**Kick-off: shelf-carrying robot for hospital supply depots**

A regional health authority is tendering for mobile robots that drive under storage shelves, lift them and bring them to the pickers. Its staff now walk most of a shift. We plan 150 robots a year. This is a middle-priced product: bids are scored on price and on upkeep by the depots' own fitters.

**Shelves (fixed).** Each is about 1 m square on four legs, with a clear opening of 930 by 930 mm between them. The underside is a flat 700 mm square panel, 320 mm above the floor, with a code label in the middle. Laden weight is up to 500 kg. The centre of gravity is up to 1.0 m above the floor and 150 mm off the middle, in any direction.

**Work**
- Lift the feet at least 20 mm clear within 4 s, and keep them up if power fails.
- Turn on the spot between the legs of a standing shelf.
- When carrying, change direction by 90 degrees within 2.5 s while the shelf keeps its heading.
- Travel at 1.1 m/s laden, over swept concrete with 4 mm steps at joints.
- Stop within 15 mm of a floor code.
- Run 3 hours on a charge from a 51.2 V supply. The depots' chargers give 40 A; a full charge may take 75 minutes.
- Weigh no more than 270 kg, for the goods lifts.

**Safety and upkeep.** ISO 3691-4 applies. At full speed the robot must stop within 1.4 m of detecting a person. Two people must be able to push a dead robot out of an aisle. A fitter with hand tools and a jack should change a drive wheel in 30 minutes.

Jobs arrive over the depot's wireless network. Halls are dry, dusty and at 5 to 35 °C.

We have machining, sheet metal, welding, plastics and assembly in house. Regular suppliers cover castings, forgings, mouldings, extrusions, gears, heat treatment, coating, circuit boards and drives.

The designer's answer:

## What the shelf dictates

The robot must stay under 320 mm when lowered and rise well past it. I choose 290 mm down and 350 mm up: 30 mm to drive under, and 30 mm of air under the feet.

The legs' inner corners stand 465 × √2 = 658 mm from the middle. The robot must turn inside that, so wheels, lift and turntable share one vertical axis.

The robot is budgeted at 240 kg, so 740 kg or 7,260 N rolls when laden. The load's offset moves the common centre of gravity by 500 × 150 / 740 = 101 mm.

Two codes must be read, one on the floor and one on the shelf. Both cameras belong on the turning axis, so the lift needs an open centre.

## Choices that shape the robot

| Question | Options | Decision |
|---|---|---|
| Lift | Scissor: 400 mm arms starting 60 mm high need 5.3 kN / tan 8.6° = 35 kN of push. One central screw: blocks the cameras. Four screws round an opening. | Four screws |
| Keeping the screws in step | Four servos: one fault racks the plate. One servo and a ring-shaped sun gear. | Sun gear |
| Wheel grip | Sprung drive wheels: a 4 mm step needs about 1,150 N of push, so 1,900 N on the tyres at a grip of 0.6. That is 81% of the empty robot's weight. Rockers share whatever load there is. | Rockers |
| Slot under the raised turntable | Open: 50 mm high, with gears behind. Bellows: twists as the table turns endlessly. Rigid hoop on the table. | Hoop |

## Six wheels that all touch the floor

Each side has a rocker with a drive wheel at one end and a twin caster at the other. A cross beam carries two front casters. The frame hangs from these three pivots, at 165 mm behind the axle and 345 mm ahead of it.

With trailing casters, the drive wheels take 320/485 × 205/370 = 37% of a central load. Their own weight raises this to an estimated 40%. The push itself relieves the tyres, which leaves an estimated 1,460 N at a grip of 0.6. With the load 150 mm forward, the front casters carry 7,260 × 266 / 485 = 3,980 N and the drive wheels only about 1,800 N.

The support triangle's nearest edge is 158 mm from the axis. Measured toward that edge, a stop at 0.8 m/s² adds 29 mm to the 101 mm offset, and a curve at 0.5 m/s² adds 32 mm. Either alone is safe. Together they reach about 162 mm, so two polyurethane springs stand 1 mm under the beam and catch the leaning frame. The ramp set under Stopping makes it 101 + 22 + 32 = 155 mm, or about 156 mm with the shelf's 30 mm of lift counted.

## A lift in 190 mm

The belly plate's top is at 30 mm and the lift plate's underside at 220 mm. Between them lie the gears and a lid, with four Tr 24 × 5 screws on a 150 mm radius.

A load 150 mm off toward one screw puts 75% on it: 3.7 kN, or about 5 kN with the lifted parts and a stop in a curve. The opposite screw is then pulled up by about 2.4 kN. Each screw therefore has a thrust bearing below and a capped bearing above. Two guide posts take side loads.

The lead angle is atan(5 / (π × 21.5)) = 4.2°. Greased bronze at a friction of 0.1 holds that without power, and the motor's brake backs it up.

## Turning under a still shelf

A slewing bearing with 126 outer teeth sits on the lift plate and carries a 12 mm aluminium disc. With the load at the pads' outer edge, the overhang past the bearing sees about 41 MPa.

The hoop, or apron, is 600 mm across in a 608 mm deck hole. It is 65.5 mm high, so its lower edge is still 2 mm below the deck's top at the upper hard stop.

## Drives: need against supply

| Axis | Need | Available |
|---|---|---|
| Wheels, 25:1 | 740 × 0.4 + 145 N rolling = 441 N; 1,150 N at a step, or 2,000 N with the load forward | 2 × 54 N m / 0.1 m = 1,080 N rated, 3,200 N peak |
| Lift, 12:1 | 4.9 kN + 0.44 kN | 11 kN rated |
| Disc, 40:1 and 7:1 | 95 kg m² of shelf, up to speed in about 0.4 s | 280 N m rated, 2.9 rad/s² |

All are 48 V servos with spring brakes. At 3,000 rpm they give 1.26 m/s, about 21 mm/s and 64°/s.

## Making 150 a year

At this volume, laser-cut plate with machined seats beats castings and their patterns. The exceptions are the cover and the tyres, whose shapes justify tools.

| Pieces | Material | Process and what it asks |
|---|---|---|
| Belly plate, webs, ribs, stays | S235, 10 mm | Laser, tabbed and welded, stress relieved; then spot faces and lift bores in one set-up |
| Rocker arms, cross beam | S355, 20 mm | Laser; pivots bored or reamed |
| Pivot seats; pins | S235; 42CrMo4 | Milled; turned, hardened, ground |
| Lift screws; nuts | C45; phosphor bronze | Turned; screw journals ground |
| Sun gear; pinions | C45; 42CrMo4 | Hobbed, hardened |
| Lift plate; disc plate, gear lid | S235; aluminium 6061 | Laser, then machined seats |
| Disc apron | Aluminium 5052 | Laser, rolled, welded |
| Cover | ABS, 6 mm sheet | Vacuum-formed: 2° draft, 3.7 mm wall left |
| Skirts | Stainless 304 | Laser; end skirts rolled and bent |
| Wheel hubs; tyres | C45; polyurethane rubber | Turned; moulded on |
| Centre plate; lamp holders | Polycarbonate; ABS | Routed; laser |
| Trays; brackets | Aluminium; steel | Laser, bent where needed |

Motors, gearboxes, bearings, casters, battery, controllers, scanners and cameras are bought.

## Stopping, charging and wiring

A laser scanner at each end feeds a safety controller that does not depend on the computer. From 1.26 m/s, a stop at 0.8 m/s² would take 1.26² / 1.6 + 0.15 s × 1.26 = 1.18 m, inside a 1.4 m field. With the load forward that takes a grip of about 0.4, and dust gives only 0.6 × 1,000 / 1,460 = 0.41. Without the computer, the wheel controller cannot tell a laden robot from an empty one, so both keep to 1.1 m/s and a ramp of 0.6 m/s²: 1.1² / 1.2 + 0.15 s × 1.1 = 1.17 m, at a grip of about 0.3. The safety controller stops the robot above 1.15 m/s, from where it needs 1.15² / 1.2 + 0.15 s × 1.15 = 1.27 m. It cuts the drives' power only after 2 s, as the ramp then lasts 1.15 / 0.6 = 1.92 s. These settings aren't in the model yet: its notes still have 1.26 m/s, 0.8 m/s² and 1.8 s, and must be changed before release.

During a turn both scanners are to watch out to 620 mm from the axis; the model has no such field set so far. The robot sweeps about 545 mm, at its stop buttons. But each scanner sees only beyond its own end. Beside the robot a corner swings out by up to 545 - 366 = 179 mm unseen, and the contact edges end at the corners. Whether scanners at two opposite corners or sensors along the sides can cover this has to be worked out.

The battery holds 51.2 V × 36.6 Ah = 1.87 kWh, which allows 625 W on average for 3 hours.

Leads to the lift plate roll in loops between two lidded ducts. Wheel leads cross to the rockers in loops. The upper camera does not turn, so no slip ring is needed.

## Building it and opening it again

1. Weld and machine the frame, then pin and screw on the rockers and beam.
2. Fit the screw units, with bearings and pinions already pressed on at the bench. Lower the lid over them.
3. Run all four nuts down on one setting block. Slots in the lift plate accept each nut at the angle where it is level.
4. Add trays, lift plate, bearing, side frames, harness, skirts and battery.
5. Screw on the cross rails, then fit the cover and the disc.

For a wheel change, jack the robot and remove the cover and side skirt. Six screws then free the wheel outward.

## Check against the brief

The model below still lacks any sensing of people beside a turning robot; its release must wait for that.

| Target | Verdict |
|---|---|
| 500 kg, 1.0 m up, 150 mm off | Met in a straight stop or a steady curve; a full stop in a curve, at the ramp of 0.6 m/s², isn't shown: it stays only about 2 mm inside the edge, with the beam springs to catch it beyond. If the supply fails there, the brakes give 650 N / 740 kg = 0.9 m/s² and about 167 mm, past the edge. The curve limit of 0.5 m/s² must come down; to be tested |
| Feet 20 mm clear in 4 s | Met: 30 mm; 60 mm stroke in about 3 s |
| Load stays up without power | Met by lead angle and brake |
| Turn between the legs | Met: 545 mm against 658 mm |
| 90° in 2.5 s, shelf still | Met by calculation: about 1.8 s |
| 1.1 m/s | Met: 1.26 m/s, limited to 1.1 m/s |
| 4 mm steps | At speed: to be tested. From a standstill: 1,150 N needed and 1,460 N estimated with a central load; missed with the load 150 mm forward, about 2,000 N needed and 1,100 N of grip. The robot then backs off 0.2 m, of which it needs 0.3² / 0.8 = 0.11 m to gather speed, and takes the joint at 0.3 m/s: 740 × 0.3² / 2 = 33 J against 3,980 N × 4 mm = 16 J, to be tested |
| 15 mm at a code | To be tested |
| 3 hours; charge in 75 minutes | To be tested; 36.6 Ah / 40 A = 55 minutes |
| 270 kg | Budgeted at 240 kg; the parts' masses have to be added up |
| Stop within 1.4 m | 1.17 m by calculation; to be tested on dust with the load forward, where it needs a grip of about 0.3 |
| ISO 3691-4 | Missed in a turn, as people beside the robot are not seen; the rest to be assessed |
| Push by two people | Brakes release behind the front hatch; force to be tested. Laden, 1,150 to 2,000 N at a joint is too much for two, so they need the run-up too |
| Wheel in 30 minutes | To be tested |
| Middle price | Not costed |
| Jobs by wireless | Aerial and wireless computer are fitted; reception under a full shelf to be tested |
| Dust, 5 to 35 °C | Not shown: heat under the cover at 35 °C has to be worked out, and the open camera hole in the disc tried in dust |

Weak spots that stay open:
- On dusty concrete the tyres hold only an estimated 1,000 N, too little for a laden 4 mm step; the run-up must work there too, or the front casters must grow.
- The battery lifts out only after cover, disc and a cross rail are off. Whether this suits the depots' fitters is still to be asked.
- A dead robot can be pushed, but its raised shelf cannot be lowered by hand. The lift needs a hand drive for that.

design.py (build123d, millimetres) builds the pieces and their assembly, and ends with product, the parts list, where each made piece names the folder of its shop programs. Its other words: bodies: what moves as one, the first standing still; joins: how the copies of a body hold; joints: a tree, each at 0 in the pose drawn; stops: copies that meet at the end of a range; couples: gears, screws, belts and cables; rolls: how it runs on the floor; cables: drawn only; order: each copy with the way it comes from, and how far; show: about six seconds of the product at work; along: threaded on before the wire is fixed; bends: pressed aside as the other moves; carries: the load of its use; yearly: how many are made in a year; spec: the ratings, loads, sizes and flows of such a product; drives: what moves each axis; tools: tool points with their payload. Part 1 of 4:

FILE: design.py
"""Shelf-lifting warehouse robot, 500 kg class. The nose points to -y; the robot's left is +x."""

import math
from collections import defaultdict
from functools import cache

from build123d import *


# ---------------------------------------------------------------- skin
HALF_W, CORNER_Y = 366, 380  # where the side meets the flank
KINK, APEX_Y = (184, 490), 531  # where the flank meets the nose, and where the nose's tangents meet
CORNER_R, KINK_R, NOSE_R = 8, 40, 755
RIM_Z, DECK_Z, TOP_Z = 89, 280, 290
COVER_SHEET, COVER_WALL, COVER_DRAFT = 6, 3.7, 2  # the sheet, and the wall that forming leaves of it
DECK_CORNER, DECK_END, FACET_TILT = (360, 320), (207, 440), 33
LEDGE_Z, LEDGE_FALL, BROW_DRAFT, LEDGE_R = 218, 12, 3, 6
DECK_HOLE_D = 608
COVER_SCREWS = (125, 323)
SCANNER_Y, SCANNER_Z, SCANNER_SCREW_X = 459, 182, 20
NICHE_D, NICHE_TOP = 80, 271
NOTCH_W, NOTCH_TOP = 120, 181
PANEL_Y, PANEL_T, PANEL_GAP, PANEL_SCREW_X = 506.5, 2, 1, 48
PANEL_Z = (RIM_Z + NOTCH_TOP) / 2
SKIRT_T, SKIRT_Z, SKIRT_NOSE_Z, SKIRT_TOP = 3, 22, 40, 88
FRONT_SEAM_Y, REAR_SEAM_Y, SEAM_GAP, SEAM_SCREW_Y, SEAM_SCREW_Z = 205, 120, 1, 12, (52, 76)  # ahead of and behind the axle
SEAM_STRAP, EDGE_LEAD_D = (38, 40, 4), 8
EDGE_Z, EDGE_H, EDGE_T, EDGE_RUN, EDGE_LEAD_RUN = 54, 20, 12, 8, 132  # a run is measured along the flank from the corner
LAMP_PITCH, LAMP_ROWS, LAMP_D = 18, ((6, 23), (3, 50)), 10  # count, and distance down the facet
LAMP_HOLDER_T, LAMP_SCREWS = 8, [(-36, -39), (36, -39)]  # holder and board behind the lamps
LAMP_OUTLINE = [(-54, -13, 3), (-54, -35, 3), (-27, -58, 3), (27, -58, 3), (54, -35, 3), (54, -13, 3)]
LAMP_LEAD, LAMP_SOCKET = 2.54, (0, -36)
BUTTON_RUN, BUTTON_Z, BUTTON_PITCH, BUTTON_PLATE = 178, 150, 33, (54, 100, 1.5)
BUTTON_D, STOP_D, AERIAL_D = 19, 22, 6.35  # IEC 60947-5-1 panel hole for the stop button, SMA bulkhead for the aerial
BUTTON_HOLE, STOP_HOLE, AERIAL_HOLE = 19.5, 22.5, 6.5
BUTTON_L, STOP_L, AERIAL_L = 38, 44, 16  # behind the panel
STOP_RUN, STOP_Z, STOP_TRAVEL = 185, 138, 4
AERIAL_RUN, AERIAL_Z = 156, 104

# ---------------------------------------------------------------- disc
DISC_D, DISC_T, DISC_Z = 600, 12, 270
RING_D, RING_BORE, RING_T, RING_SPIGOT_D, RING_SPIGOT_H = 416, 276, 6, 292, 5
RING_SCREW_R, RING_SCREWS = 172, 8
PAD_T, BACKING_T, PADS, PAD_GAP, PAD_SCREW_R, PAD_SCREW_ANGLE, PAD_HOLE_D = 6, 2, 8, 6, 255, 11, 11
WINDOW_T, WINDOW_HOLE, WINDOW_PLAY = 3, 88, 0.4
APRON_T, APRON_Z, APRON_DROP, APRON_SCREWS = 3, 216, 0.5, 12  # the apron hangs from the disc's rim and never leaves the deck's hole
APRON_BORE, APRON_PLAY, APRON_TAP = DISC_D - 2 * APRON_T, 0.6, 10
DISC_PLATE_D = APRON_BORE - APRON_PLAY
DISC_BORE, WINDOW_BODY = 268, (266, 5)  # the centre plate is thicker inside its rim, and bears a step of 800 N

# ---------------------------------------------------------------- frame
BELLY_Z, PLATE = 20, 10
FLOOR = BELLY_Z + PLATE
SPOT_DEPTH, SPOT_ROOM = 1, 2  # the lift stands on spot faces, cut in one set-up with its bores once the frame is welded and stress relieved
LIFT_FLOOR = FLOOR - SPOT_DEPTH
BELLY_CORNER, BELLY_END = (361, 376), (175, 470)
WEB_H, LONG_WEB_X, CROSS_WEB_Y, REAR_WEB_X, TAB = 70, 160, 210, 258, 40
LONG_TABS, CROSS_TABS = (-150, 150), (-110, 110)
RIB_X, RIB_L, RIB_LOW, RIB_SLOPE, RIB_TAB = 58, 170, 18, 100, 50
TUBE, TUBE_WALL, TUBE_R, RAIL_X, RAIL_MITRE = 30, 3, 3, 335, 38
RAIL_Z = DECK_Z - COVER_WALL - TUBE / 2
RAIL_END, POST_Y = COVER_SCREWS[1] + 4, FRONT_SEAM_Y
RAIL_LEDGE, RAIL_SCREW_X, RIVET_NUT = (45, TUBE, 6), 304, (7, 12, 5)  # rivet nut: diameter, length, plain bore's depth
ANGLE_T, FOOT_W, FOOT_L, FOOT_H, FOOT_SCREW_Y = 4, 48, 80, 54, 29
POST_L = RAIL_Z - TUBE / 2 - FLOOR - ANGLE_T
ACCESS_D = 12
CLEAT_RUN, CLEAT_W, CLEAT_L, CLEAT_H, CLEAT_SCREW, CLEAT_TOP_Z = 178, 40, 42, 57, (11, 31), 81
STAND_Y, STAND_T, STAND_W, STAND_FOOT, STAND_SHELF, STAND_SCREW = 425.5, 4, 116, 40, (72, 66), (42, 26)
STAY_ANGLE, STAY_L, STAY_FOOT, STAY_TAB, STAY_TAP = 6, 82, 38, 16, 10  # two stays behind each end of the skirt, square to its bow

# ---------------------------------------------------------------- running gear
WHEEL_D, WHEEL_W, WHEEL_X = 200, 50, 290
AXLE_Z = WHEEL_D / 2
HUB_D, HUB_RIM_D, HUB_WEB, HUB_PILOT_D, HUB_SCREW_R, HUB_SCREWS = 170, 152, (18, 30), 36, 28, 6
TYRE_EDGE = 4
WELL_X, WELL_W = 283, 172  # open to the side, so that a wheel comes off outward
# The rockers' pivots lie about midway from wheel to caster. Laden, the drive wheels carry 40% of the weight (37% astern), and at a grip of 0.6 push the front casters over a 5 mm step
# The rated 500 kg, 1 m up, may lie 150 off the disc's axis. A wheel first unloads at 225 standing, at 185 in a start of 0.4, a curve of 0.5 or a stop of 0.8 m/s2, and at 175 in a stop astern
ARM_T, ROCKER_X, PIVOT_Y, PIVOT_Z, BEAM_Y, SWING = 20, 276, 165, 75, -345, 3
# The beam swings freely by the gap over its two springs, which then catch a frame that leans: 20 kN m/rad, against 4.7 of the load's own weight
BEAM_SPRING, BEAM_SPRING_X, BEAM_SPRING_GAP, BEAM_SPRING_STUD = (40, 25), 100, 1, 10
ARM_UNDER, ARM_OVER, ARM_NOSE_Z = 45.2, 108, 50  # the arms' faces under and over the pivot, and a rocker's under its gearbox
PIN_D, PIN_PLAY, PIN_L, PIN_GROOVE = 25, 0.04, 68, (23, 9)
SEAT_W, SEAT_L, SEAT_H, SEAT_FOOT, SEAT_EAR, SEAT_SLOT = 66, 80, 70, 10, 44, 28.6  # the slot takes both bushes' flanges and a coated arm of the thickest hot-rolled plate
SEAT_SCREW, SEAT_DOWEL_D, BUFFER_T = (23, 31), 6, 3
BUSH_D, BUSH_L, BUSH_FLANGE = 30, 16.5, (39, 3.5)  # a stock bush, 20 long over its flange
REAR_CASTER_Y, FRONT_CASTER_X, REAR_WELL_ANGLE = 345, 200, 30  # the rear wells open toward the corners
CASTER_H, CASTER_D, CASTER_TRAIL, CASTER_PLATE, CASTER_SCREW, CASTER_WELL_D = 105, 75, 25, (104, 80), (42, 30), 148
CASTER_BASE_T = 6
GUARD_T, GUARD_W, GUARD_Y, GUARD_SHOULDER, GUARD_TOP, GUARD_FOOT, GUARD_SCREW = 3, 66, 109, (56, 166), 222, (36, 26), (338, 124)
GUARD_NOTCH = 15  # in its crown, for the disc's apron

# ---------------------------------------------------------------- servo motors and gearboxes
SERVO_750 = dict(side=80, spigot=70, circle=90, screw=6, shaft=19, shaft_l=35, length=165, key=(6, 6, 22, 3.5, 2.8))
SERVO_400 = dict(side=60, spigot=50, circle=70, screw=5, shaft=14, shaft_l=30, length=140, key=(5, 5, 18, 3, 2.3))
SERVO_FLANGE_T = 10
WHEEL_GEARBOX = dict(side=96, length=90, drop=48, reach=85, spigot=80, grid=37, screw=8, servo=SERVO_750, ratio=25)
LIFT_GEARBOX = dict(WHEEL_GEARBOX, length=114, drop=72, ratio=12)
DISC_GEARBOX = dict(side=80, length=86, drop=55, reach=70, spigot=60, grid=31, screw=6, servo=SERVO_400, ratio=40)

# ---------------------------------------------------------------- lift
STROKE, OVERRUN = 60, 2
LIFT_MODULE, SUN_TEETH, PINION_TEETH, BACKLASH = 2, 112, 38, 0.1
SCREW_R = LIFT_MODULE * (SUN_TEETH + PINION_TEETH) / 2
SCREW_ANGLES = (45, 135, 225, 315)
GEAR_Z, GEAR_W = 42, 20
SUN_BEARING, SUN_BEARING_Z, SUN_LIP_D, SUN_HOLES = (100, 125, 13), 44, 119, (8, 86, 25)  # bearing 6820
SUN_LIP_T, SUN_RELIEF_D, SUN_SPACER_H = 3, 128, 4  # a spacer lifts the circlip above the lip, into more room than the 120.2 that DIN 471 asks to fit it
HUB_TUBE_BORE, HUB_TUBE_FLANGE, HUB_TUBE_SHOULDER, HUB_TUBE_TOP, HUB_TUBE_SCREW_R = 86, (140, 6), 106, 69.5, 62
CIRCLIP, CIRCLIP_W = (96.5, 3.15), (9, 3.5)  # DIN 471 groove for a 100 mm shaft; the ring's width at its back and beside its eyes
THRUST_BEARING, THRUST_Z, CUP_D, CUP_FLANGE_D, CUP_RELIEF = (20, 47, 14), 24, 56, 66, (40, 1.5)  # bearing 7204
NECK_BEARING, SHIM = (25, 47, 12), (37, 47, 0.5)  # bearing 6005, DIN 988 shim
CAP, CAP_BORE, CAP_SCREW_Y = (84, 56, 6), 38, 32
LEAD, THREAD_D, THREAD_ROOT, NUT_BORE, NUT_ROOT, FLANK_ANGLE, THREAD_PLAY = 5, 24, 18.5, 19, 24.5, 30, 0.15  # ISO 2904 Tr 24 x 5
COLLAR_D, RELIEF_Z, THREAD_Z, SCREW_TOP = 30, 100, 110, 225
LIFT_KEY, DISC_KEY = (8, 7, 18, 4, 3.3), (8, 7, 28, 4, 3.3)  # DIN 6885: width, height, length, depth in shaft and in hub
KEYWAY_R, HUB_FILLET = 0.5, 0.8
LID_Z, LID_T, LID, PILLARS, PILLAR_D = 70, 15, (312, 408, 8), [(70, 176), (140, 42)], 16
LID_TOP = LID_Z + LID_T
NECK_Z = LID_TOP - SHIM[2] - NECK_BEARING[2]
NUT_Z, NUT_L, NUT_D, NUT_FLANGE, NUT_SCREW_R = 118, 45, 36, (60, 12), 24
GUIDE_X, GUIDE_D, GUIDE_PLAY, GUIDE_BUSH_L, GUIDE_FOOT_D, GUIDE_COLLAR_D, GUIDE_SEAT_D = 138, 25, 0.08, 28, 20, 38, 30
GUIDE_TOP = NUT_Z + GUIDE_BUSH_L + STROKE + OVERRUN
END_WASHER = (30, 9, 6)
TABLE_Z, TABLE_T, TABLE_R, TABLE_BORE, TABLE_HOLD_R = 220, 15, 186, 210, 175
TABLE_SEAT = TABLE_T - SPOT_DEPTH  # milled flat within 0.05 for the slewing bearing; the sleeves bear on spot faces under it
TABLE_TOP = TABLE_Z + TABLE_SEAT
SLEEVE_Z = NUT_Z + NUT_FLANGE[1]
SLEEVE_SPIGOT, SLEEVE_TAP, SLEEVE_TAPS = (34, 30.6, 6), 15, 6
SLOT_ANGLE = 360 / SLEEVE_TAPS
NIPPLE_Z, GEAR_NIPPLE_ANGLE = 48, 100  # grease nipples: up each sleeve, and round the sun gear

# ---------------------------------------------------------------- disc drive
DISC_MODULE, RING_TEETH, DISC_PINION_TEETH = 3, 126, 18
DISC_PINION_Y = DISC_MODULE * (RING_TEETH + DISC_PINION_TEETH) / 2
SLEW_BORE, SLEW_RACE_D, SLEW_H, SLEW_STEP, SLEW_SCREW_R, SLEW_DOWEL_D, SLEW_BALL = 264, 316, 30, 6, 144, 8, 12
DISC_GEAR_W, DISC_SHAFT_D, DISC_HUB = 22, 25, (42, 11)  # the key's flank bears 53 MPa at the rated torque and 95 at the peak
PINION_WASHER = (6.4, 30, 1.5)
ZERO_AT, ZERO_HOLE_D = (-62, 212), 16
LOBE_Y = DISC_PINION_Y + DISC_GEARBOX["side"] / 2 + 2
SHROUD_T, SHROUD_W, SHROUD_L, SHROUD_TOP, SHROUD_TONGUE, SHROUD_SCREW_X, SHROUD_TAP = 1.5, 84, 67, 267, 40, 12, 8

# ---------------------------------------------------------------- electrics
CAMERA_BODY, CAMERA_L, CAMERA_LENS_D, CAMERA_SCREW_X, CAMERA_HOLE_D = 50, 50, 46, 36, 50
BRIDGE_T, BRIDGE_L, BRIDGE_W, BRIDGE_SCREW_X = 4, 250, 76, 117
FLAG_Y, FLAG_W, FLAG_Z, FLAG_TARGET = 97, 20, 122, (34, 18)
LIMIT_X, LIMIT_Y, LIMIT_W, LIMIT_FOOT, LIMIT_SCREW = 24, 112, 36, 34, (10, 23)
SENSOR_D, SENSOR_GAP, SENSOR_TAIL = 12, 2, 22  # M12 x 1 barrel
TRAY_Z, TRAY_T = 160, 6
TRAY_OUTLINE = [(52, -412, 6), (280, -412, 6), (320, -380, 6), (320, -274, 6), (52, -274, 6)]
TRAY_LEGS = [(88, -288), (88, -398), (306, -288), (296, -372)]
BAY_X, BAY_Y, BOX_SCREW, BOX_H = (108, 224), -343, (46, 59), 44  # controllers and computer stay under the disc's apron
BOARD_T, IO_BOARD, IO_SCREW, IO_STANDOFF = 1.6, (104, 124), (47, 57), 10
MODULE_AT, MODULE_SCREW_Y = (291, -195), 61
CONTACTOR_AT, CHARGE_CONTACTOR_AT, CONTACTOR_SCREW = (-56, 244), (-128, 440), (35, 10)
FUSE_AT, FUSE_SCREW = (-150, 244), (44, 9)
PRECHARGE_AT, BRAKE_RESISTOR_AT, RESISTOR_SCREW = (36, 246), (120, -250), (24, 14.5)
SERVICE_PLATE, SERVICE_X, SERVICE_L = (112, 40, 2), 19, 24
BATTERY, BATTERY_Y, BATTERY_SCREW = (352, 152, 180), 343, (187, 62)  # its front passes under the disc's apron
BATTERY_HOOD = (220, 96, 30)  # over its protection board
BATTERY_SOCKET, BATTERY_SOCKET_AT = (24, 24, 40), (-31, 153)  # on the pack's right end: y and z
SPEAKER_Y, SPEAKER_SCREW, SPEAKER_HOLE_D = -268, 28, 48
BLOCK, BLOCK_BOSS, CONTACT, CONTACT_Z, CONTACT_SCREW_X = (112, 64, 20), (72, 48, 4), (60, 14, 10), 12, 20
TERMINAL_L, TERMINAL_HOLE_D, LUG_T, LUG_BARREL = 20, 10, 1.5, (7, 24, 4.5)  # barrel: diameter, reach, height of its axis
DUCT, DUCT_X, DUCT_SCREW_Y, DUCT_WALL, DUCT_WINDOW = (25, 300, 60), 61, 120, 1.2, (50, 48)  # window: its middle and length
HARNESS_TRAY, HARNESS_Y, HARNESS_Z, HARNESS_LEG, TIE_PITCH = (300, 46, 4), -195, 205, (120, -180), 60
CLIP_Z, CLIP_FOOT, CLIP_SCREW_X = 204, 3, 12
CLIPS = {7: (56, 160, 180), 5: (68, 152, 0), 4: (ZERO_AT[0], 152, 0)}  # by the cable's diameter: x, y, and which way the foot points

CLEAR = {3: 3.4, 4: 4.5, 5: 5.5, 6: 6.6, 8: 9}  # ISO 273, medium
PITCH = {3: 0.5, 4: 0.7, 5: 0.8, 6: 1, 8: 1.25}
CAP_HEAD = {3: 5.5, 4: 7, 5: 8.5, 6: 10, 8: 13}
SINK_D, APRON_SINK_D, BREAK = 13.6, 6.8, 0.5  # countersinks for M6 and M3, lead-in
SLIP, TIGHT, RUN, JOURNAL, HOUSING = 0.04, 0.04, 0.1, 0.012, 0.02  # fits on diameter; a bearing's turning ring sits k5 or N7
EASY = 0.02  # and its standing ring slides in, g6 or G7
CUP_CLOSURE = 0.03  # a thrust cup's seat closes by this as the cup is pressed in
DOWEL_GRIP = 0.03  # an undersize reamer, where a dowel is pressed in
DOWEL_SLOT, DOWEL_SLOT_DEPTH = (10, SLEW_DOWEL_D + 0.02), 10.5  # for the second dowel of each slewing ring; blind in the lift plate
UP, DOWN = (0, 0, 1), (0, 0, -1)
LOW = (Align.CENTER, Align.CENTER, Align.MIN)
HIGH = (Align.CENTER, Align.CENTER, Align.MAX)
SIDES = (1, -1)


# ================================================================ sketching helpers
def polar(r, angle):
    return r * math.cos(math.radians(angle)), r * math.sin(math.radians(angle))


def around(r, count, first=0):
    return [polar(r, first + 360 * k / count) for k in range(count)]


def four(x, y):
    return [(x, y), (-x, y), (-x, -y), (x, -y)]


def moved(place, points):
    """Where points of a placed piece lie in the plan."""
    return [tuple(round(v, 3) for v in (place * Pos(*p)).position)[:2] for p in points]


def spot(x, y, z, up=UP, across=None):
    return Location(Plane((x, y, z), x_dir=across, z_dir=up))


def outline(corners):
    """A face through corners (x, y) or (x, y, radius)."""
    with BuildSketch() as face:
        Polygon(*[c[:2] for c in corners], align=None)
        for c in corners:
            if len(c) > 2 and c[2] > 0:
                fillet(face.vertices().sort_by_distance(c[:2])[0], c[2])
    return face.sketch


def shifted(path, by, closed=False):
    """The corners of a path moved to its left, with their radii changed to suit."""
    out = []
    for k, c in enumerate(path):
        before, here, after = (Vector(*path[i % len(path)][:2]) for i in (k - 1, k, k + 1))
        a = (here - before if closed or k else after - here).normalized()
        b = (after - here if closed or k < len(path) - 1 else here - before).normalized()
        p = here + Vector(0, 0, 1).cross(a + b) * (by / (1 + a.dot(b)))
        out.append((p.X, p.Y, c[2] - math.copysign(1, a.cross(b).Z) * by if len(c) > 2 and c[2] else 0))
    return out


def strip(path, t):
    """The section of bent sheet that lies to the left of a path."""
    return outline(list(path) + shifted(path, t)[::-1])


def turned(profile):
    """A half section from corners (diameter, z) or (diameter, z, chamfer)."""
    points = []
    for k, c in enumerate(profile):
        before, here, after = (Vector(p[0] / 2, p[1]) for p in (profile[k - 1], c, profile[(k + 1) % len(profile)]))
        points += [here + (p - here).normalized() * c[2] for p in (before, after)] if len(c) > 2 else [here]
    return Plane.XZ * outline([(p.X, p.Y) for p in points])


def holes(d, points, plane=Plane.XY, depth=None, lead_in=0):
    with Locations(*[plane.location * Pos(*p) for p in points]):
        if lead_in:
            CounterSinkHole(d / 2, d / 2 + lead_in, depth, 90)
        else:
            Hole(d / 2, depth)


def level(z):
    return Plane.XY.offset(z)


def gear_outline(module, teeth, backlash=BACKLASH):
    """A 20 degree involute wheel with a tooth on +x, its roots as a hob leaves them."""
    r, pressure, tip_r = module * teeth / 2, math.radians(20), 0.38 * module
    base, involute = r * math.cos(pressure), lambda a: math.tan(a) - a
    depth = 1.25 * module - tip_r
    aside = math.pi * module / 4 + backlash / 2 - depth * math.tan(pressure) - tip_r / math.cos(pressure)
    flank = []
    for slope in (0, 25, 45, 60, 70):
        s = math.radians(slope)
        x, y = r - depth - tip_r * math.cos(s), depth * math.tan(s) + tip_r * math.sin(s)
        flank.append((math.hypot(x, y), math.pi / teeth - math.atan2(y, x) + (depth * math.tan(s) - aside) / r))
    start = flank[-1][0]
    for k in range(1, 6):
        at = start + (r + module - start) * k / 5
        flank.append((at, (math.pi * module / 2 - backlash) / (2 * r) + involute(pressure) - involute(math.acos(base / at))))
    rising, falling = ([polar(at, way * math.degrees(a)) for at, a in flank] for way in (-1, 1))
    with BuildLine() as tooth:
        Spline(*rising)
        RadiusArc(rising[-1], falling[-1], -(r + module))
        Spline(*falling[::-1])
        Line(falling[0], polar(flank[0][0], 360 / teeth - math.degrees(flank[0][1])))
    return Face(Wire([edge.rotate(Axis.Z, 360 * k / teeth) for k in range(teeth) for edge in tooth.edges()]))


def thread_turn(inner, outer, wide_outside):
    """One turn of a trapezoidal groove between two diameters, starting on +x at z = 0."""
    middle = (THREAD_D - LEAD / 2) / 2
    half = lambda r: (LEAD / 2 + THREAD_PLAY) / 2 + (r - middle) * math.tan(math.radians(FLANK_ANGLE / 2)) * (1 if wide_outside else -1)
    a, b = inner / 2, outer / 2
    with BuildPart() as turn:
        with BuildLine() as path:
            Helix(LEAD, LEAD, middle)
        sweep(Plane.XZ * outline([(a, -half(a)), (b, -half(b)), (b, half(b)), (a, half(a))]), path.line, is_frenet=True)
    return turn.part


# ================================================================ skin
PLAN_END = [(HALF_W, CORNER_Y, CORNER_R), (*KINK, KINK_R), (0, APEX_Y, NOSE_R), (-KINK[0], KINK[1], KINK_R), (-HALF_W, CORNER_Y, CORNER_R)]
QUARTERS = [(sx, sy) for sy in (-1, 1) for sx in SIDES]
LAMPS = [((k - (count - 1) / 2) * LAMP_PITCH, -down) for count, down in LAMP_ROWS for k in range(count)]
BUTTONS = [(0, k * BUTTON_PITCH) for k in (-1, 0, 1)]


def flank(sx, sy, run, z):
    """The outside of a flank, which leans in above the skirt; x runs level and y up."""
    corner = Vector(sx * HALF_W, sy * CORNER_Y, z)
    along = (Vector(sx * KINK[0], sy * KINK[1], z) - corner).normalized()
    out, lean = along.cross(Vector(UP)) * sx * sy, math.tan(math.radians(COVER_DRAFT)) * (z > RIM_Z)
    return Plane(corner + along * run - out * lean * (z - RIM_Z), along * sx * sy, out + Vector(UP) * lean)


def facet(sx, sy):
    """The outside of a sloping corner, from the middle of its upper edge."""
    a, b = (Vector(sx * x, sy * y, DECK_Z) for x, y in (DECK_CORNER, DECK_END))
    along = (b - a).normalized() * sx * sy
    return Plane((a + b) / 2, along, along.cross(Vector(UP)) + Vector(UP) * math.tan(math.radians(FACET_TILT)))


BUTTON_PLACE, AERIAL_PLACE = flank(-1, -1, BUTTON_RUN, BUTTON_Z).location, flank(1, -1, AERIAL_RUN, AERIAL_Z).location
STOP_PLACES = [flank(s, -s, STOP_RUN, STOP_Z).location for s in SIDES]
EDGE_LEAD = flank(1, 1, EDGE_LEAD_RUN, EDGE_Z + EDGE_H / 2)
COVER_HOLES = {LAMP_D + 0.4: [facet(*q).location * Pos(*p) for q in QUARTERS for p in LAMPS], BUTTON_HOLE: [BUTTON_PLACE * Pos(*p) for p in BUTTONS],
               STOP_HOLE: STOP_PLACES, AERIAL_HOLE: [AERIAL_PLACE]}


@cache
def hull(inset, bottom):
    """The cover as one solid from a height up, or the room inside it."""
    lean, brow = math.tan(math.radians(COVER_DRAFT)), DECK_END[1] + (DECK_Z - LEDGE_Z) * math.tan(math.radians(BROW_DRAFT))
    end = [c if abs(c[0]) < HALF_W else c[:2] for c in PLAN_END]
    plan = shifted(end + [(-c[0], -c[1], *c[2:]) for c in end], inset - (RIM_Z - bottom) * lean, closed=True)
    step = [(brow + 150, LEDGE_Z - 150 * math.tan(math.radians(LEDGE_FALL))), (brow, LEDGE_Z, LEDGE_R), (2 * DECK_END[1] - brow, 2 * DECK_Z - LEDGE_Z), (brow + 150, 2 * DECK_Z - LEDGE_Z)]
    with BuildPart() as solid:
        extrude(level(bottom) * outline(plan), DECK_Z - inset - bottom, taper=COVER_DRAFT)
        for sx, sy in QUARTERS:
            split(bisect_by=facet(sx, sy).offset(-inset), keep=Keep.BOTTOM)
        for sy in SIDES:  # the scanner's ledge
            extrude(Plane((0, 0, 0), (0, sy, 0), (sy, 0, 0)) * outline(shifted(step, inset, closed=True)), HALF_W, both=True, mode=Mode.SUBTRACT)
        faces = [(face, face.edges()) for face in solid.faces()]
        normals = lambda edge: [face.normal_at(edge @ 0.5) for face, edges in faces if edge in edges]
        fillet([e for e in solid.edges() if (e @ 0.5).Z > bottom + 1 and Vector.dot(*normals(e)) < 0.999], CORNER_R - inset)
    return solid.part


@cache
def make_cover():
    with BuildPart() as cover:
        add(hull(0, RIM_Z))
        add(hull(COVER_WALL, RIM_Z - 10), mode=Mode.SUBTRACT)
        holes(DECK_HOLE_D, [(0, 0)], level(DECK_Z), 10)
        holes(CLEAR[6], four(*COVER_SCREWS), level(DECK_Z), 10)
        with Locations(*[(0, s * SCANNER_Y, NICHE_TOP) for s in SIDES]):
            Cylinder(NICHE_D / 2, NICHE_TOP - SCANNER_Z, align=HIGH, mode=Mode.SUBTRACT)
        with Locations(*[(0, s * PANEL_Y, NOTCH_TOP) for s in SIDES]):
            Box(NOTCH_W, 30, NOTCH_TOP, align=HIGH, mode=Mode.SUBTRACT)
        for d, places in COVER_HOLES.items():
            with Locations(*places):
                Hole(d / 2, 6)
    return cover.part


SEAM_HOLES = [(SEAM_SCREW_Y, z) for z in SEAM_SCREW_Z]
NOSE_Y = APEX_Y - NOSE_R * (math.hypot(KINK[0], APEX_Y - KINK[1]) / KINK[0] - 1)
SKIRT_HOLE_D, SIDE_SKIRT_L = CLEAR[4] + 0.5, FRONT_SEAM_Y + REAR_SEAM_Y
BOW_POINTS = [Pos(0, NOSE_Y - NOSE_R) * Rot(0, 0, s * STAY_ANGLE) * Pos(0, NOSE_R) for s in SIDES]  # y points outward
BOW_SCREWS = [place * spot(0, 0, CLEAT_TOP_Z, (0, 1, 0)) for place in BOW_POINTS]


def end_skirt(seam):
    end = seam + SEAM_GAP / 2
    rise = [(-HALF_W + 10, SKIRT_Z), (HALF_W - 10, SKIRT_Z), (KINK[0] + 10, SKIRT_NOSE_Z), (-KINK[0] - 10, SKIRT_NOSE_Z)]
    with BuildPart() as skirt:
        extrude(level(SKIRT_Z) * strip([(HALF_W, end), *PLAN_END, (-HALF_W, end)], SKIRT_T), SKIRT_TOP - SKIRT_Z)
        extrude(Plane.XZ * outline(rise), -APEX_Y, mode=Mode.SUBTRACT)
        holes(SKIRT_HOLE_D, [(at + y, z) for at in {seam, POST_Y} for y, z in SEAM_HOLES], Plane.YZ)
        with Locations(*BOW_SCREWS):
            Hole(SKIRT_HOLE_D / 2, 5)
        for sx in SIDES:
            holes(SKIRT_HOLE_D, [(0, 0)], flank(sx, 1, CLEAT_RUN, CLEAT_TOP_Z), 5)
        holes(EDGE_LEAD_D, [(0, 0)], EDGE_LEAD, 5)  # for the contact edge's lead
    return skirt.part


@cache
def make_front_skirt():
    return end_skirt(FRONT_SEAM_Y)


@cache
def make_rear_skirt():
    return end_skirt(REAR_SEAM_Y)


@cache
def make_side_skirt():
    with BuildPart() as skirt:
        with BuildSketch():
            with Locations((0, (SKIRT_Z + SKIRT_TOP) / 2)):
                RectangleRounded(SIDE_SKIRT_L - SEAM_GAP, SKIRT_TOP - SKIRT_Z, 1)
        extrude(amount=SKIRT_T)
        holes(SKIRT_HOLE_D, [(s * (SIDE_SKIRT_L / 2 - y), z) for y, z in SEAM_HOLES for s in SIDES])
    return skirt.part


STRAP_TAPS = [(s * y, z) for y, z in SEAM_HOLES for s in SIDES]


@cache
def make_seam_strap():  # behind the rear seam
    with BuildPart() as strap:
        with BuildSketch():
            with Locations((0, sum(SEAM_SCREW_Z) / 2)):
                RectangleRounded(*SEAM_STRAP[:2], 3)
        extrude(amount=SEAM_STRAP[2])
        holes(4, STRAP_TAPS)
    return strap.part


@cache
def make_contact_edge():
    ends = [tuple(flank(sx, 1, EDGE_RUN, 0).origin)[:2] for sx in SIDES]
    with BuildPart() as edge:
        extrude(level(EDGE_Z) * strip([ends[0], *PLAN_END[1:-1], ends[1]], -EDGE_T), EDGE_H)
        front = [f for f in edge.faces() if f.normal_at().Y > 0.7]
        fillet([e for f in front for e in f.edges() if abs((e % 0.5).Z) < 0.1], 6)
    return edge.part


def panel(window):
    with BuildPart() as sheet:
        with BuildSketch():
            RectangleRounded(NOTCH_W - 2 * PANEL_GAP, NOTCH_TOP - RIM_Z - PANEL_GAP, 2)
            if window:
                RectangleRounded(BLOCK_BOSS[0] + 0.6, BLOCK_BOSS[1] + 0.6, 4, mode=Mode.SUBTRACT)
        extrude(amount=PANEL_T)
        holes(CLEAR[4], [(s * PANEL_SCREW_X, 0) for s in SIDES])
    return sheet.part


@cache
def make_service_hatch():
    return panel(window=False)


@cache
def make_charging_panel():  # at the rear, with its block and contacts
    return panel(window=True)


SERVICE_HOLES = [(s * SERVICE_X, 0) for s in SIDES]


@cache
def make_service_plate():  # behind the hatch, for the brake release and the service socket
    with BuildPart() as plate:
        with BuildSketch():
            RectangleRounded(*SERVICE_PLATE[:2], 3)
        extrude(amount=SERVICE_PLATE[2])
        holes(STOP_HOLE, SERVICE_HOLES)
        holes(CLEAR[4], [(s * PANEL_SCREW_X, 0) for s in SIDES])
    return plate.part


CONTACT_SCREWS = [(s * CONTACT_SCREW_X, 0) for s in SIDES]
CONTACT_TAPS = CONTACT_SCREWS + [(0, 0)]  # the middle one takes the terminal post
BLOCK_SCREWS, TERMINALS = four(CONTACT_SCREW_X, CONTACT_Z), [(0, s * CONTACT_Z) for s in SIDES]
CONTACT_SEAT = BLOCK[2] + BLOCK_BOSS[2] + 1 - CONTACT[2]


@cache
def make_charging_block():
    with BuildPart() as block:
        Box(*BLOCK, align=LOW)
        with BuildSketch(level(BLOCK[2])):
            RectangleRounded(*BLOCK_BOSS[:2], 4)
        extrude(amount=BLOCK_BOSS[2])
        with BuildSketch(level(CONTACT_SEAT)):
            with Locations(*TERMINALS):
                RectangleRounded(CONTACT[0] + 0.4, CONTACT[1] + 0.4, 4)
        extrude(amount=CONTACT[2], mode=Mode.SUBTRACT)
        holes(CLEAR[5], BLOCK_SCREWS)
        holes(TERMINAL_HOLE_D, TERMINALS)
        holes(CLEAR[4], [(s * PANEL_SCREW_X, 0) for s in SIDES])
    return block.part


@cache
def make_charging_contact():
    with BuildPart() as contact:
        with BuildSketch():
            RectangleRounded(*CONTACT[:2], 4)
        extrude(amount=CONTACT[2])
        holes(5, CONTACT_TAPS)
    return contact.part


@cache
def make_button_plate():
    with BuildPart() as plate:
        with BuildSketch():
            RectangleRounded(*BUTTON_PLATE[:2], 4)
        extrude(amount=BUTTON_PLATE[2])
        holes(BUTTON_HOLE, BUTTONS)
    return plate.part


LAMP_PILOT_D = 2.3


@cache
def make_lamp_holder():  # solvent-glued behind a facet
    with BuildPart() as holder:
        extrude(outline(LAMP_OUTLINE), LAMP_HOLDER_T)
        holes(LAMP_D + 1.5, LAMPS)
        holes(LAMP_PILOT_D, LAMP_SCREWS)
    return holder.part


@cache
def make_lamp_board():
    with BuildPart() as board:
        extrude(outline(LAMP_OUTLINE), BOARD_T)
        holes(3.2, LAMP_SCREWS)
        holes(0.9, [(x + s * LAMP_LEAD / 2, y) for x, y in LAMPS for s in SIDES])
    return board.part


# ================================================================ disc
RING_HOLES = around(RING_SCREW_R, RING_SCREWS)  # in line with the gaps between the pads
DISC_DOWELS = around(RING_SCREW_R, 2, 180 / RING_SCREWS)
PAD_HOLES = [polar(PAD_SCREW_R, s * PAD_SCREW_ANGLE) for s in SIDES]
PAD_ANGLES = [(k + 0.5) * 360 / PADS for k in range(PADS)]
DISC_TAPS = [p for a in PAD_ANGLES for p in moved(Rot(0, 0, a), PAD_HOLES)]
DISC_RECESS = RING_SPIGOT_H + WINDOW_T + WINDOW_PLAY
APRON_H = DISC_Z + DISC_T - APRON_DROP - APRON_Z
APRON_ANGLES = [(k + 0.5) * 360 / APRON_SCREWS for k in range(APRON_SCREWS)]


def round_the_rim(d, z):
    """The apron's screws on a rim of that diameter; z points outward."""
    return [Rot(0, 0, a) * spot(d / 2, 0, z, (1, 0, 0)) for a in APRON_ANGLES]


def dowel_slot(point):
    """Holds a dowel round the disc's axis and leaves it free along the radius."""
    with BuildSketch() as slot:
        with Locations(point):
            SlotOverall(*DOWEL_SLOT, rotation=math.degrees(math.atan2(point[1], point[0])))
    return slot.sketch


@cache
def make_disc_plate():
    with BuildPart() as plate:
        Cylinder(DISC_PLATE_D / 2, DISC_T, align=LOW)
        with Locations((0, 0, DISC_T)):
            CounterBoreHole(DISC_BORE / 2, RING_SPIGOT_D / 2, DISC_RECESS)
        holes(CLEAR[6], RING_HOLES)
        holes(SLEW_DOWEL_D, DISC_DOWELS[:1])
        with BuildSketch():
            add(dowel_slot(DISC_DOWELS[1]))
        extrude(amount=DISC_T, mode=Mode.SUBTRACT)
        holes(5, DISC_TAPS)
        holes(ZERO_HOLE_D, [ZERO_AT])  # the zero sensor sees this hole
        with Locations(*round_the_rim(DISC_PLATE_D, DISC_T / 2)):
            Hole(3 / 2, APRON_TAP)
            Hole(2.5 / 2, APRON_TAP + 2)
    return plate.part


@cache
def make_disc_apron():
    """Closes the slot between the raised disc and the deck: only a smooth wall passes the deck's edge, 4 mm away, and the gears lie behind it."""
    with BuildPart() as apron:
        Cylinder(DISC_D / 2, APRON_H, align=LOW)
        Hole(APRON_BORE / 2)
        with Locations(*round_the_rim(DISC_D, DISC_Z + DISC_T / 2 - APRON_Z)):
            CounterSinkHole(CLEAR[3] / 2, APRON_SINK_D / 2, 2 * APRON_T, 90)
    return apron.part


@cache
def make_bright_ring():
    spigot = RING_SPIGOT_D - 0.2
    with BuildPart() as ring:
        revolve(turned([(RING_BORE, -RING_SPIGOT_H), (spigot, -RING_SPIGOT_H, BREAK), (spigot, 0), (RING_D, 0), (RING_D, RING_T, BREAK), (RING_BORE, RING_T, BREAK)]))
        holes(CLEAR[6], RING_HOLES, level(RING_T), lead_in=(SINK_D - CLEAR[6]) / 2)
    return ring.part


@cache
def make_centre_plate():
    with BuildPart() as plate:
        Cylinder(RING_SPIGOT_D / 2 - 0.5, WINDOW_T, align=LOW)
        Cylinder(WINDOW_BODY[0] / 2, WINDOW_BODY[1], align=HIGH)
        Hole(WINDOW_HOLE / 2)
    return plate.part


def sector(t, hole):
    half, inner, outer = 180 / PADS, RING_D / 2 + 1, DISC_D / 2 - 1
    start = PAD_GAP / 2 / math.sin(math.radians(half))
    with BuildPart() as segment:
        with BuildSketch() as plan:
            Circle(outer)
            Circle(inner, mode=Mode.SUBTRACT)
            Polygon((start, 0), *[Vector(start, 0) + Vector(*polar(DISC_D, s * half)) for s in (-1, 1)], align=None, mode=Mode.INTERSECT)
            fillet(plan.vertices(), 3)
        extrude(amount=t)
        holes(hole, PAD_HOLES)
    return segment.part


@cache
def make_pad():
    return sector(PAD_T, PAD_HOLE_D)


@cache
def make_pad_backing():  # the pad is bonded to it
    return sector(BACKING_T, CLEAR[5])


# ================================================================ where things stand on the belly plate
SEATS = [Pos(s * ROCKER_X, PIVOT_Y, FLOOR) for s in SIDES] + [Pos(0, BEAM_Y, FLOOR) * Rot(0, 0, 90)]
SEAT_HOLES, SEAT_DOWELS = four(*SEAT_SCREW), [(0, s * SEAT_SCREW[1]) for s in SIDES]
CASTERS = [(s * ROCKER_X, REAR_CASTER_Y) for s in SIDES] + [(s * FRONT_CASTER_X, BEAM_Y) for s in SIDES]
SCREW_SPOTS = [Rot(0, 0, a) * Pos(SCREW_R, 0) for a in SCREW_ANGLES]
SCREW_POINTS = [polar(SCREW_R, a) for a in SCREW_ANGLES]
GUIDE_SPOTS = [Rot(0, 0, a) * Pos(GUIDE_X, 0) for a in (0, 180)]
GUIDE_POINTS = [(s * GUIDE_X, 0) for s in SIDES]
HUB_TUBE_HOLES = around(HUB_TUBE_SCREW_R, 4)
PILLAR_POINTS = [p for corner in PILLARS for p in four(*corner)]
FEET = [Pos(sx * (HALF_W - SKIRT_T), sy * POST_Y, FLOOR) * Rot(0, 0, 90 * sx + 180) for sx, sy in QUARTERS]
FOOT_HOLES = [(s * FOOT_SCREW_Y, RAIL_X - HALF_W + SKIRT_T) for s in SIDES]
CLEATS = [spot(*flank(sx, sy, CLEAT_RUN, FLOOR).offset(-SKIRT_T).origin, across=-flank(sx, sy, 0, FLOOR).x_dir) for sx, sy in QUARTERS]
CLEAT_HOLES = [(s * CLEAT_SCREW[0], -CLEAT_SCREW[1]) for s in SIDES]
ENDS = [Rot(0, 0, 180), Rot(0, 0, 0)]  # front, rear
STANDS = [end * Pos(0, STAND_Y, FLOOR) for end in ENDS]
STAND_HOLES = [(s * STAND_SCREW[0], STAND_SCREW[1]) for s in SIDES]
STAYS = [end * place * Pos(0, -SKIRT_T, FLOOR) for end in ENDS for place in BOW_POINTS]
STAY_TAB_Y = STAY_FOOT / 2 - STAY_L
MODULES = [Pos(s * MODULE_AT[0], MODULE_AT[1], FLOOR) for s in SIDES]
MODULE_HOLES = [(0, s * MODULE_SCREW_Y) for s in SIDES]
CONTACTORS = [Pos(*CONTACTOR_AT, FLOOR), Pos(*CHARGE_CONTACTOR_AT, FLOOR) * Rot(0, 0, 180)]
CONTACTOR_HOLES = four(*CONTACTOR_SCREW)[::2]
FUSE, FUSE_HOLES = Pos(*FUSE_AT, FLOOR), four(*FUSE_SCREW)[::2]
PRECHARGE, BRAKE_RESISTOR, RESISTOR_HOLES = Pos(*PRECHARGE_AT, FLOOR), Pos(*BRAKE_RESISTOR_AT, FLOOR), four(*RESISTOR_SCREW)
PACK, PACK_HOLES = Pos(0, BATTERY_Y, FLOOR), four(*BATTERY_SCREW)
SPEAKER, SPEAKER_HOLES = Pos(0, SPEAKER_Y, FLOOR), four(SPEAKER_SCREW, SPEAKER_SCREW)
LEGS = [(s * x, y) for s in SIDES for x, y in TRAY_LEGS]
BEAM_SPRINGS = [(s * BEAM_SPRING_X, BEAM_Y) for s in SIDES]


def under(places, points):
    return [p for place in places for p in moved(place, points)]


BELLY_TAPS = {
    8: under(SEATS, SEAT_HOLES) + PILLAR_POINTS + BEAM_SPRINGS,
    6: under(FEET, FOOT_HOLES) + under(STANDS, STAND_HOLES) + moved(PACK, PACK_HOLES) + LEGS,
    5: HUB_TUBE_HOLES + four(*GUARD_SCREW) + under(CLEATS, CLEAT_HOLES) + under(MODULES, MODULE_HOLES) + under(CONTACTORS, CONTACTOR_HOLES) + moved(FUSE, FUSE_HOLES),
    4: moved(SPEAKER, SPEAKER_HOLES) + under([PRECHARGE, BRAKE_RESISTOR], RESISTOR_HOLES),
}
BELLY_DOWELS = under(SEATS, SEAT_DOWELS)
BELLY_BORES = {CUP_D: SCREW_POINTS, GUIDE_FOOT_D: GUIDE_POINTS, SUN_BEARING[0]: [(0, 0)]}
BELLY_SPOTS = {d + SPOT_ROOM: points for d, points in ((CUP_FLANGE_D, SCREW_POINTS), (GUIDE_COLLAR_D, GUIDE_POINTS), (HUB_TUBE_FLANGE[0], [(0, 0)]), (PILLAR_D, PILLAR_POINTS))}


# ================================================================ frame
@cache
def make_belly_plate():
    half = [(*BELLY_CORNER, 10), (*BELLY_END, 30), (-BELLY_END[0], BELLY_END[1], 30), (-BELLY_CORNER[0], BELLY_CORNER[1], 10)]
    with BuildPart() as plate:
        extrude(outline(half + [(-x, -y, r) for x, y, r in half]), PLATE)
        with BuildSketch():
            with Locations(*[(s * HALF_W, 0) for s in SIDES]):
                RectangleRounded(2 * (HALF_W - WELL_X), WELL_W, 6)
            for x, y in CASTERS[:2]:
                dx, dy = polar(CASTER_WELL_D / 2, REAR_WELL_ANGLE)
                SlotCenterPoint((x + math.copysign(dx, x), y + dy), (x, y), CASTER_WELL_D)
            with Locations(*CASTERS[2:]):
                Circle(CASTER_WELL_D / 2)
            with Locations(*[stay * Pos(0, STAY_TAB_Y, -FLOOR) for stay in STAYS]):
                Rectangle(PLATE + 0.4, STAY_TAB + 0.4)
            with Locations((0, SPEAKER_Y)):
                Circle(SPEAKER_HOLE_D / 2)
            with Locations(*[(s * (LONG_WEB_X + PLATE / 2), y) for s in SIDES for y in LONG_TABS], *[(s * (RIB_X + PLATE / 2), -CROSS_WEB_Y - PLATE - RIB_TAB) for s in SIDES]):
                Rectangle(PLATE + 0.4, TAB + 0.4)
            with Locations(*[(x, s * (CROSS_WEB_Y + PLATE / 2)) for s in SIDES for x in CROSS_TABS]):
                Rectangle(TAB + 0.4, PLATE + 0.4)
        extrude(amount=PLATE, mode=Mode.SUBTRACT)
        for d, points in BELLY_SPOTS.items():
            holes(d, points, level(PLATE), SPOT_DEPTH)
        for d, points in BELLY_BORES.items():
            holes(d, points, level(PLATE - SPOT_DEPTH), lead_in=BREAK)
        for d, points in BELLY_TAPS.items():
            holes(d, points)
        holes(SEAT_DOWEL_D - DOWEL_GRIP, BELLY_DOWELS)
    return plate.part


def web(corners, tabs, tab=TAB):
    """An upright plate, with tabs that stand in the belly plate's slots."""
    with BuildPart() as plate:
        extrude(outline(corners), PLATE)
        with Locations(*[(x, 0) for x in tabs]):
            Box(tab, PLATE - 2, PLATE, align=(Align.CENTER, Align.MAX, Align.MIN))
    return plate.part


@cache
def make_long_web():
    return web([(-CROSS_WEB_Y, 0), (CROSS_WEB_Y, 0), (CROSS_WEB_Y, WEB_H), (-CROSS_WEB_Y, WEB_H)], LONG_TABS)


@cache
def make_front_web():
    x = LONG_WEB_X + PLATE
    return web([(-x, 0), (x, 0), (x, WEB_H), (-x, WEB_H)], CROSS_TABS)


@cache
def make_rear_web():
    x = LONG_WEB_X + 2 * PLATE
    return web([(-REAR_WEB_X, 0), (REAR_WEB_X, 0), (REAR_WEB_X, WEB_H / 2, 5), (x, WEB_H, 5), (-x, WEB_H, 5), (-REAR_WEB_X, WEB_H / 2, 5)], CROSS_TABS)


@cache
def make_nose_rib():
    return web([(0, 0), (RIB_L, 0), (RIB_L, RIB_LOW, 5), (RIB_SLOPE, RIB_LOW, 20), (0, WEB_H)], [RIB_TAB])


STAY_SCREW = (0, CLEAT_TOP_Z - FLOOR, PLATE / 2)


@cache
def make_nose_stay():
    """Takes a bump on the skirt straight into the belly plate, past the scanner's stand."""
    top, chin, toe = SKIRT_TOP - 1 - FLOOR, SKIRT_NOSE_Z + 4 - FLOOR, STAY_FOOT - STAY_L
    with BuildPart() as stay:
        add(web([(-STAY_L, 0), (toe, 0), (0, chin), (0, top), (toe, top, 10), (-STAY_L, chin, 5)], [STAY_TAB_Y], STAY_TAB))
        for d, depth in ((4, STAY_TAP), (3.3, STAY_TAP + 2)):
            holes(d, [STAY_SCREW[1:]], Plane.YZ, depth)
    return stay.part


def tube(length):
    with BuildPart() as bar:
        with BuildSketch(level(-length / 2)):
            RectangleRounded(TUBE, TUBE, TUBE_R)
            Rectangle(TUBE - 2 * TUBE_WALL, TUBE - 2 * TUBE_WALL, mode=Mode.SUBTRACT)
        extrude(amount=length)
    return bar.part


RAIL_ACCESS = [sy * POST_Y + s * FOOT_SCREW_Y for sy in SIDES for s in SIDES]
CROSS_RAIL_L, VENT_D = 2 * RAIL_X - TUBE - 2, 4
LEDGE_TAP = (RAIL_X - RAIL_LEDGE[0] / 2 - RAIL_SCREW_X, 0)


@cache
def make_post():
    with BuildPart() as post:
        add(tube(POST_L))
        holes(VENT_D, [(0, 0)], Plane.XZ)
    return post.part


@cache
def make_side_rail():
    with BuildPart() as rail:
        add(tube(2 * (RAIL_END + TUBE)))
        for s in SIDES:
            split(bisect_by=Plane((0, 0, s * RAIL_END), z_dir=(math.tan(math.radians(RAIL_MITRE)), 0, s)), keep=Keep.BOTTOM)
        holes(ACCESS_D, [(0, z) for z in RAIL_ACCESS], Plane.XZ)  # a driver reaches the feet's screws through these
    return rail.part


@cache
def make_cross_rail():
    with BuildPart() as rail:
        add(tube(CROSS_RAIL_L))
        top, ends = Plane.XZ.offset(-TUBE / 2), [(0, s * RAIL_SCREW_X) for s in SIDES]
        holes(RIVET_NUT[0], [(0, s * COVER_SCREWS[0]) for s in SIDES], top, TUBE / 2)
        holes(ACCESS_D, ends, top, TUBE / 2)
        holes(CLEAR[6], ends, Plane.XZ)
    return rail.part


@cache
def make_rail_ledge():
    """Welded under a side rail's end; the cross rails are screwed on, so that battery and controllers lift out once cover and disc are off."""
    with BuildPart() as ledge:
        with BuildSketch():
            RectangleRounded(*RAIL_LEDGE[:2], 3)
        extrude(amount=RAIL_LEDGE[2])
        holes(6, [LEDGE_TAP])
    return ledge.part

def angle(width, foot, height, foot_holes, foot_d, upright_holes, upright_d):
    """A bent angle: its upright's outer face on y = 0, its foot toward -y."""
    with BuildPart() as bracket:
        extrude(Plane.YZ * strip([(-foot, 0), (0, 0, 2 * ANGLE_T), (0, height)], ANGLE_T), width / 2, both=True)
        holes(foot_d, foot_holes)
        holes(upright_d, upright_holes, Plane.XZ)
    return bracket.part


FOOT_TAPS = [(y, z - FLOOR) for y, z in STRAP_TAPS]
CLEAT_TAPS = [(0, CLEAT_TOP_Z - FLOOR)]
LIMIT_HOLES = [(s * LIMIT_SCREW[0], -LIMIT_SCREW[1]) for s in SIDES]
LIMIT_TAPS = [(0, FLAG_Z - LID_TOP + z) for z in (-FLAG_TARGET[1] / 2, STROKE + FLAG_TARGET[1] / 2)]  # the flag's edge meets a sensor's axis at each end of the stroke


@cache
def make_post_foot():
    return angle(FOOT_L, FOOT_W, FOOT_H, FOOT_HOLES, CLEAR[6], FOOT_TAPS, 4)


@cache
def make_skirt_cleat():
    return angle(CLEAT_W, CLEAT_L, CLEAT_H, CLEAT_HOLES, CLEAR[5], CLEAT_TAPS, 4)


@cache
def make_limit_bracket():
    return angle(LIMIT_W, LIMIT_FOOT, LIMIT_TAPS[1][1] + LIMIT_W / 2, LIMIT_HOLES, CLEAR[5], LIMIT_TAPS, SENSOR_D)


STAND_TAPS = [(s * PANEL_SCREW_X, PANEL_Z - FLOOR) for s in SIDES]
SCANNER_HOLES = [(s * SCANNER_SCREW_X, 0) for s in SIDES]


@cache
def make_scanner_stand():
    h, shelf = SCANNER_Z - FLOOR, STAND_SHELF[0] / 2
    shoulder = STAND_TAPS[0][1] + 8
    side = [(STAND_W / 2, 0), (STAND_W / 2, shoulder), (shelf, h - 16), (shelf, h)]
    with BuildPart() as stand:
        extrude(Plane.YZ * strip([(STAND_SHELF[1], h), (0, h, 2 * STAND_T), (0, 0, 2 * STAND_T), (STAND_FOOT, 0)], STAND_T), STAND_W / 2, both=True)
        extrude(Plane.XZ * outline(side + [(-x, z) for x, z in side[::-1]]), STAND_W, both=True, mode=Mode.INTERSECT)
        holes(CLEAR[6], STAND_HOLES, depth=10)
        holes(CLEAR[4], [(x, SCANNER_Y - STAND_Y) for x, y in SCANNER_HOLES], level(h), 10)
        holes(4, STAND_TAPS, Plane.XZ)
    return stand.part


# ================================================================ running gear
BORE_Z = PIVOT_Z - FLOOR
ARM_END_Z = CASTER_H + PLATE
ROCKER_HOLES = [(x - PIVOT_Y, y + AXLE_Z - PIVOT_Z) for x, y in four(WHEEL_GEARBOX["grid"], WHEEL_GEARBOX["grid"])]
ROCKER_AXLE = (-PIVOT_Y, AXLE_Z - PIVOT_Z)


@cache
def make_pivot_seat():
    with BuildPart() as seat:
        Box(SEAT_W, SEAT_L, SEAT_FOOT, align=LOW)
        Box(SEAT_W, SEAT_EAR, SEAT_H, align=LOW)
        with Locations((0, 0, SEAT_FOOT)):
            Box(SEAT_SLOT, SEAT_L, SEAT_H, align=LOW, mode=Mode.SUBTRACT)
        holes(BUSH_D, [(0, BORE_Z)], Plane.YZ)
        holes(CLEAR[8], SEAT_HOLES)
        holes(SEAT_DOWEL_D, SEAT_DOWELS)
    return seat.part


@cache
def make_pivot_pin():
    d, (groove_d, groove_w) = PIN_D - PIN_PLAY, PIN_GROOVE
    side = [(groove_d, groove_w / 2), (d, groove_w / 2), (d, PIN_L / 2, 1), (0, PIN_L / 2)]
    with BuildPart() as pin:
        revolve(turned([(c[0], -c[1], *c[2:]) for c in side[::-1]] + side))
    return pin.part


@cache
def make_buffer():
    with BuildPart() as buffer:
        Box(SEAT_SLOT - 2, SEAT_L, BUFFER_T, align=LOW)
    return buffer.part


def arm(corners):
    """A 20 mm plate about its pivot, with a set screw that bears in the pin's groove."""
    with BuildPart() as plate:
        extrude(outline([(c[0], c[1] - PIVOT_Z, *c[2:]) for c in corners]), ARM_T)
        holes(PIN_D, [(0, 0)], level(ARM_T), lead_in=BREAK)
        holes(8, [(0, ARM_T / 2)], Plane.XZ.offset(PIVOT_Z - ARM_OVER), ARM_OVER - PIVOT_Z)
    return plate.part


@cache
def make_rocker_arm():
    nose, top, caster = -PIVOT_Y - 54, AXLE_Z + 54, REAR_CASTER_Y - PIVOT_Y
    end, heel = caster + CASTER_PLATE[1] / 2 - 6, SEAT_L / 2 + 3
    with BuildPart() as rocker:
        add(arm([(nose, ARM_NOSE_Z, 14), (-PIVOT_Y, ARM_UNDER), (heel, ARM_UNDER, 3), (heel + 2, PIVOT_Z, 20), (caster - 54, ARM_END_Z, 8), (end, ARM_END_Z), (end, ARM_END_Z + 18, 6),
                 (caster - 64, ARM_END_Z + 36, 20), (20, ARM_OVER, 15), (-24, ARM_OVER, 15), (-PIVOT_Y + 64, top, 20), (nose, top, 14)]))
        holes(WHEEL_GEARBOX["spigot"], [ROCKER_AXLE], level(ARM_T), lead_in=BREAK)
        holes(CLEAR[8], ROCKER_HOLES)
    return rocker.part


@cache
def make_cross_beam():
    end = FRONT_CASTER_X + CASTER_PLATE[0] / 2 - 6
    sole = FLOOR + BEAM_SPRING[1] + BEAM_SPRING_GAP
    side = [(SEAT_L / 2 + 6, ARM_UNDER, 10), (RIB_X, sole, 10), (BEAM_SPRING_X + BEAM_SPRING[0] / 2 + 4, sole, 5), (FRONT_CASTER_X - 66, ARM_END_Z, 10), (end, ARM_END_Z), (end, ARM_END_Z + 14, 6), (FRONT_CASTER_X - 72, ARM_END_Z + 32, 20), (52, ARM_OVER, 15)]
    return arm(side + [(-c[0], *c[1:]) for c in side[::-1]])


CASTER_HOLES = four(*CASTER_SCREW)


@cache
def make_caster_plate():
    with BuildPart() as plate:
        with BuildSketch():
            RectangleRounded(CASTER_PLATE[0] + 6, CASTER_PLATE[1] + 6, 8)
        extrude(amount=PLATE)
        holes(8, CASTER_HOLES)
    return plate.part


HUB_HOLES = around(HUB_SCREW_R, HUB_SCREWS)


@cache
def make_wheel_hub():
    a, b = HUB_WEB
    with BuildPart() as hub:
        revolve(turned([(HUB_PILOT_D, a, BREAK), (HUB_RIM_D, a, 2), (HUB_RIM_D, 0, 1), (HUB_D, 0), (HUB_D, WHEEL_W), (HUB_RIM_D, WHEEL_W, 1), (HUB_RIM_D, b, 2), (HUB_PILOT_D, b, BREAK)]))
        holes(CLEAR[8], HUB_HOLES)
    return hub.part


@cache
def make_tyre():
    with BuildPart() as tyre:
        Cylinder(WHEEL_D / 2, WHEEL_W, align=LOW)
        fillet(tyre.edges().filter_by(GeomType.CIRCLE), TYRE_EDGE)
        Hole(HUB_D / 2)
    return tyre.part


@cache
def make_wheel_guard():
    r, (foot_w, foot_l), screw_x = GUARD_T, GUARD_FOOT, GUARD_SCREW[0] - WHEEL_X
    side = [(GUARD_Y + foot_l, GUARD_T), (GUARD_Y, GUARD_T, r), (GUARD_Y, GUARD_SHOULDER[1] - FLOOR, 2 * r), (GUARD_SHOULDER[0], GUARD_TOP - FLOOR, 2 * r)]
    with BuildPart() as guard:
        extrude(Plane.YZ * strip(side + [(-c[0], *c[1:]) for c in side[::-1]], GUARD_T), GUARD_W)
        extrude(Plane.XZ * outline([(0, 0), (GUARD_W - foot_w, 0), (GUARD_W - foot_w, 14), (0, 44)]), WHEEL_D, both=True, mode=Mode.SUBTRACT)
        shoulder, crown = (Vector(*c[:2]) for c in side[2:])
        middle, square = (shoulder + crown) / 2, Vector(UP).cross(crown - shoulder).normalized() * 10
        notch = [tuple(p)[:2] for p in (middle + square, middle - square, crown - square + Vector(0, 10))]
        extrude(Plane.YZ * outline(notch + [(-y, z) for y, z in notch[::-1]]), GUARD_NOTCH, mode=Mode.SUBTRACT)
        holes(CLEAR[5] + 1, [(screw_x, s * GUARD_SCREW[1]) for s in SIDES], depth=5)
    return guard.part


# ================================================================ lift
NUT_HOLES, SLEEVE_TOP_HOLES = around(NUT_SCREW_R, 3, 60), around(NUT_SCREW_R, SLEEVE_TAPS)
CUP_TOP = THRUST_Z + THRUST_BEARING[2]
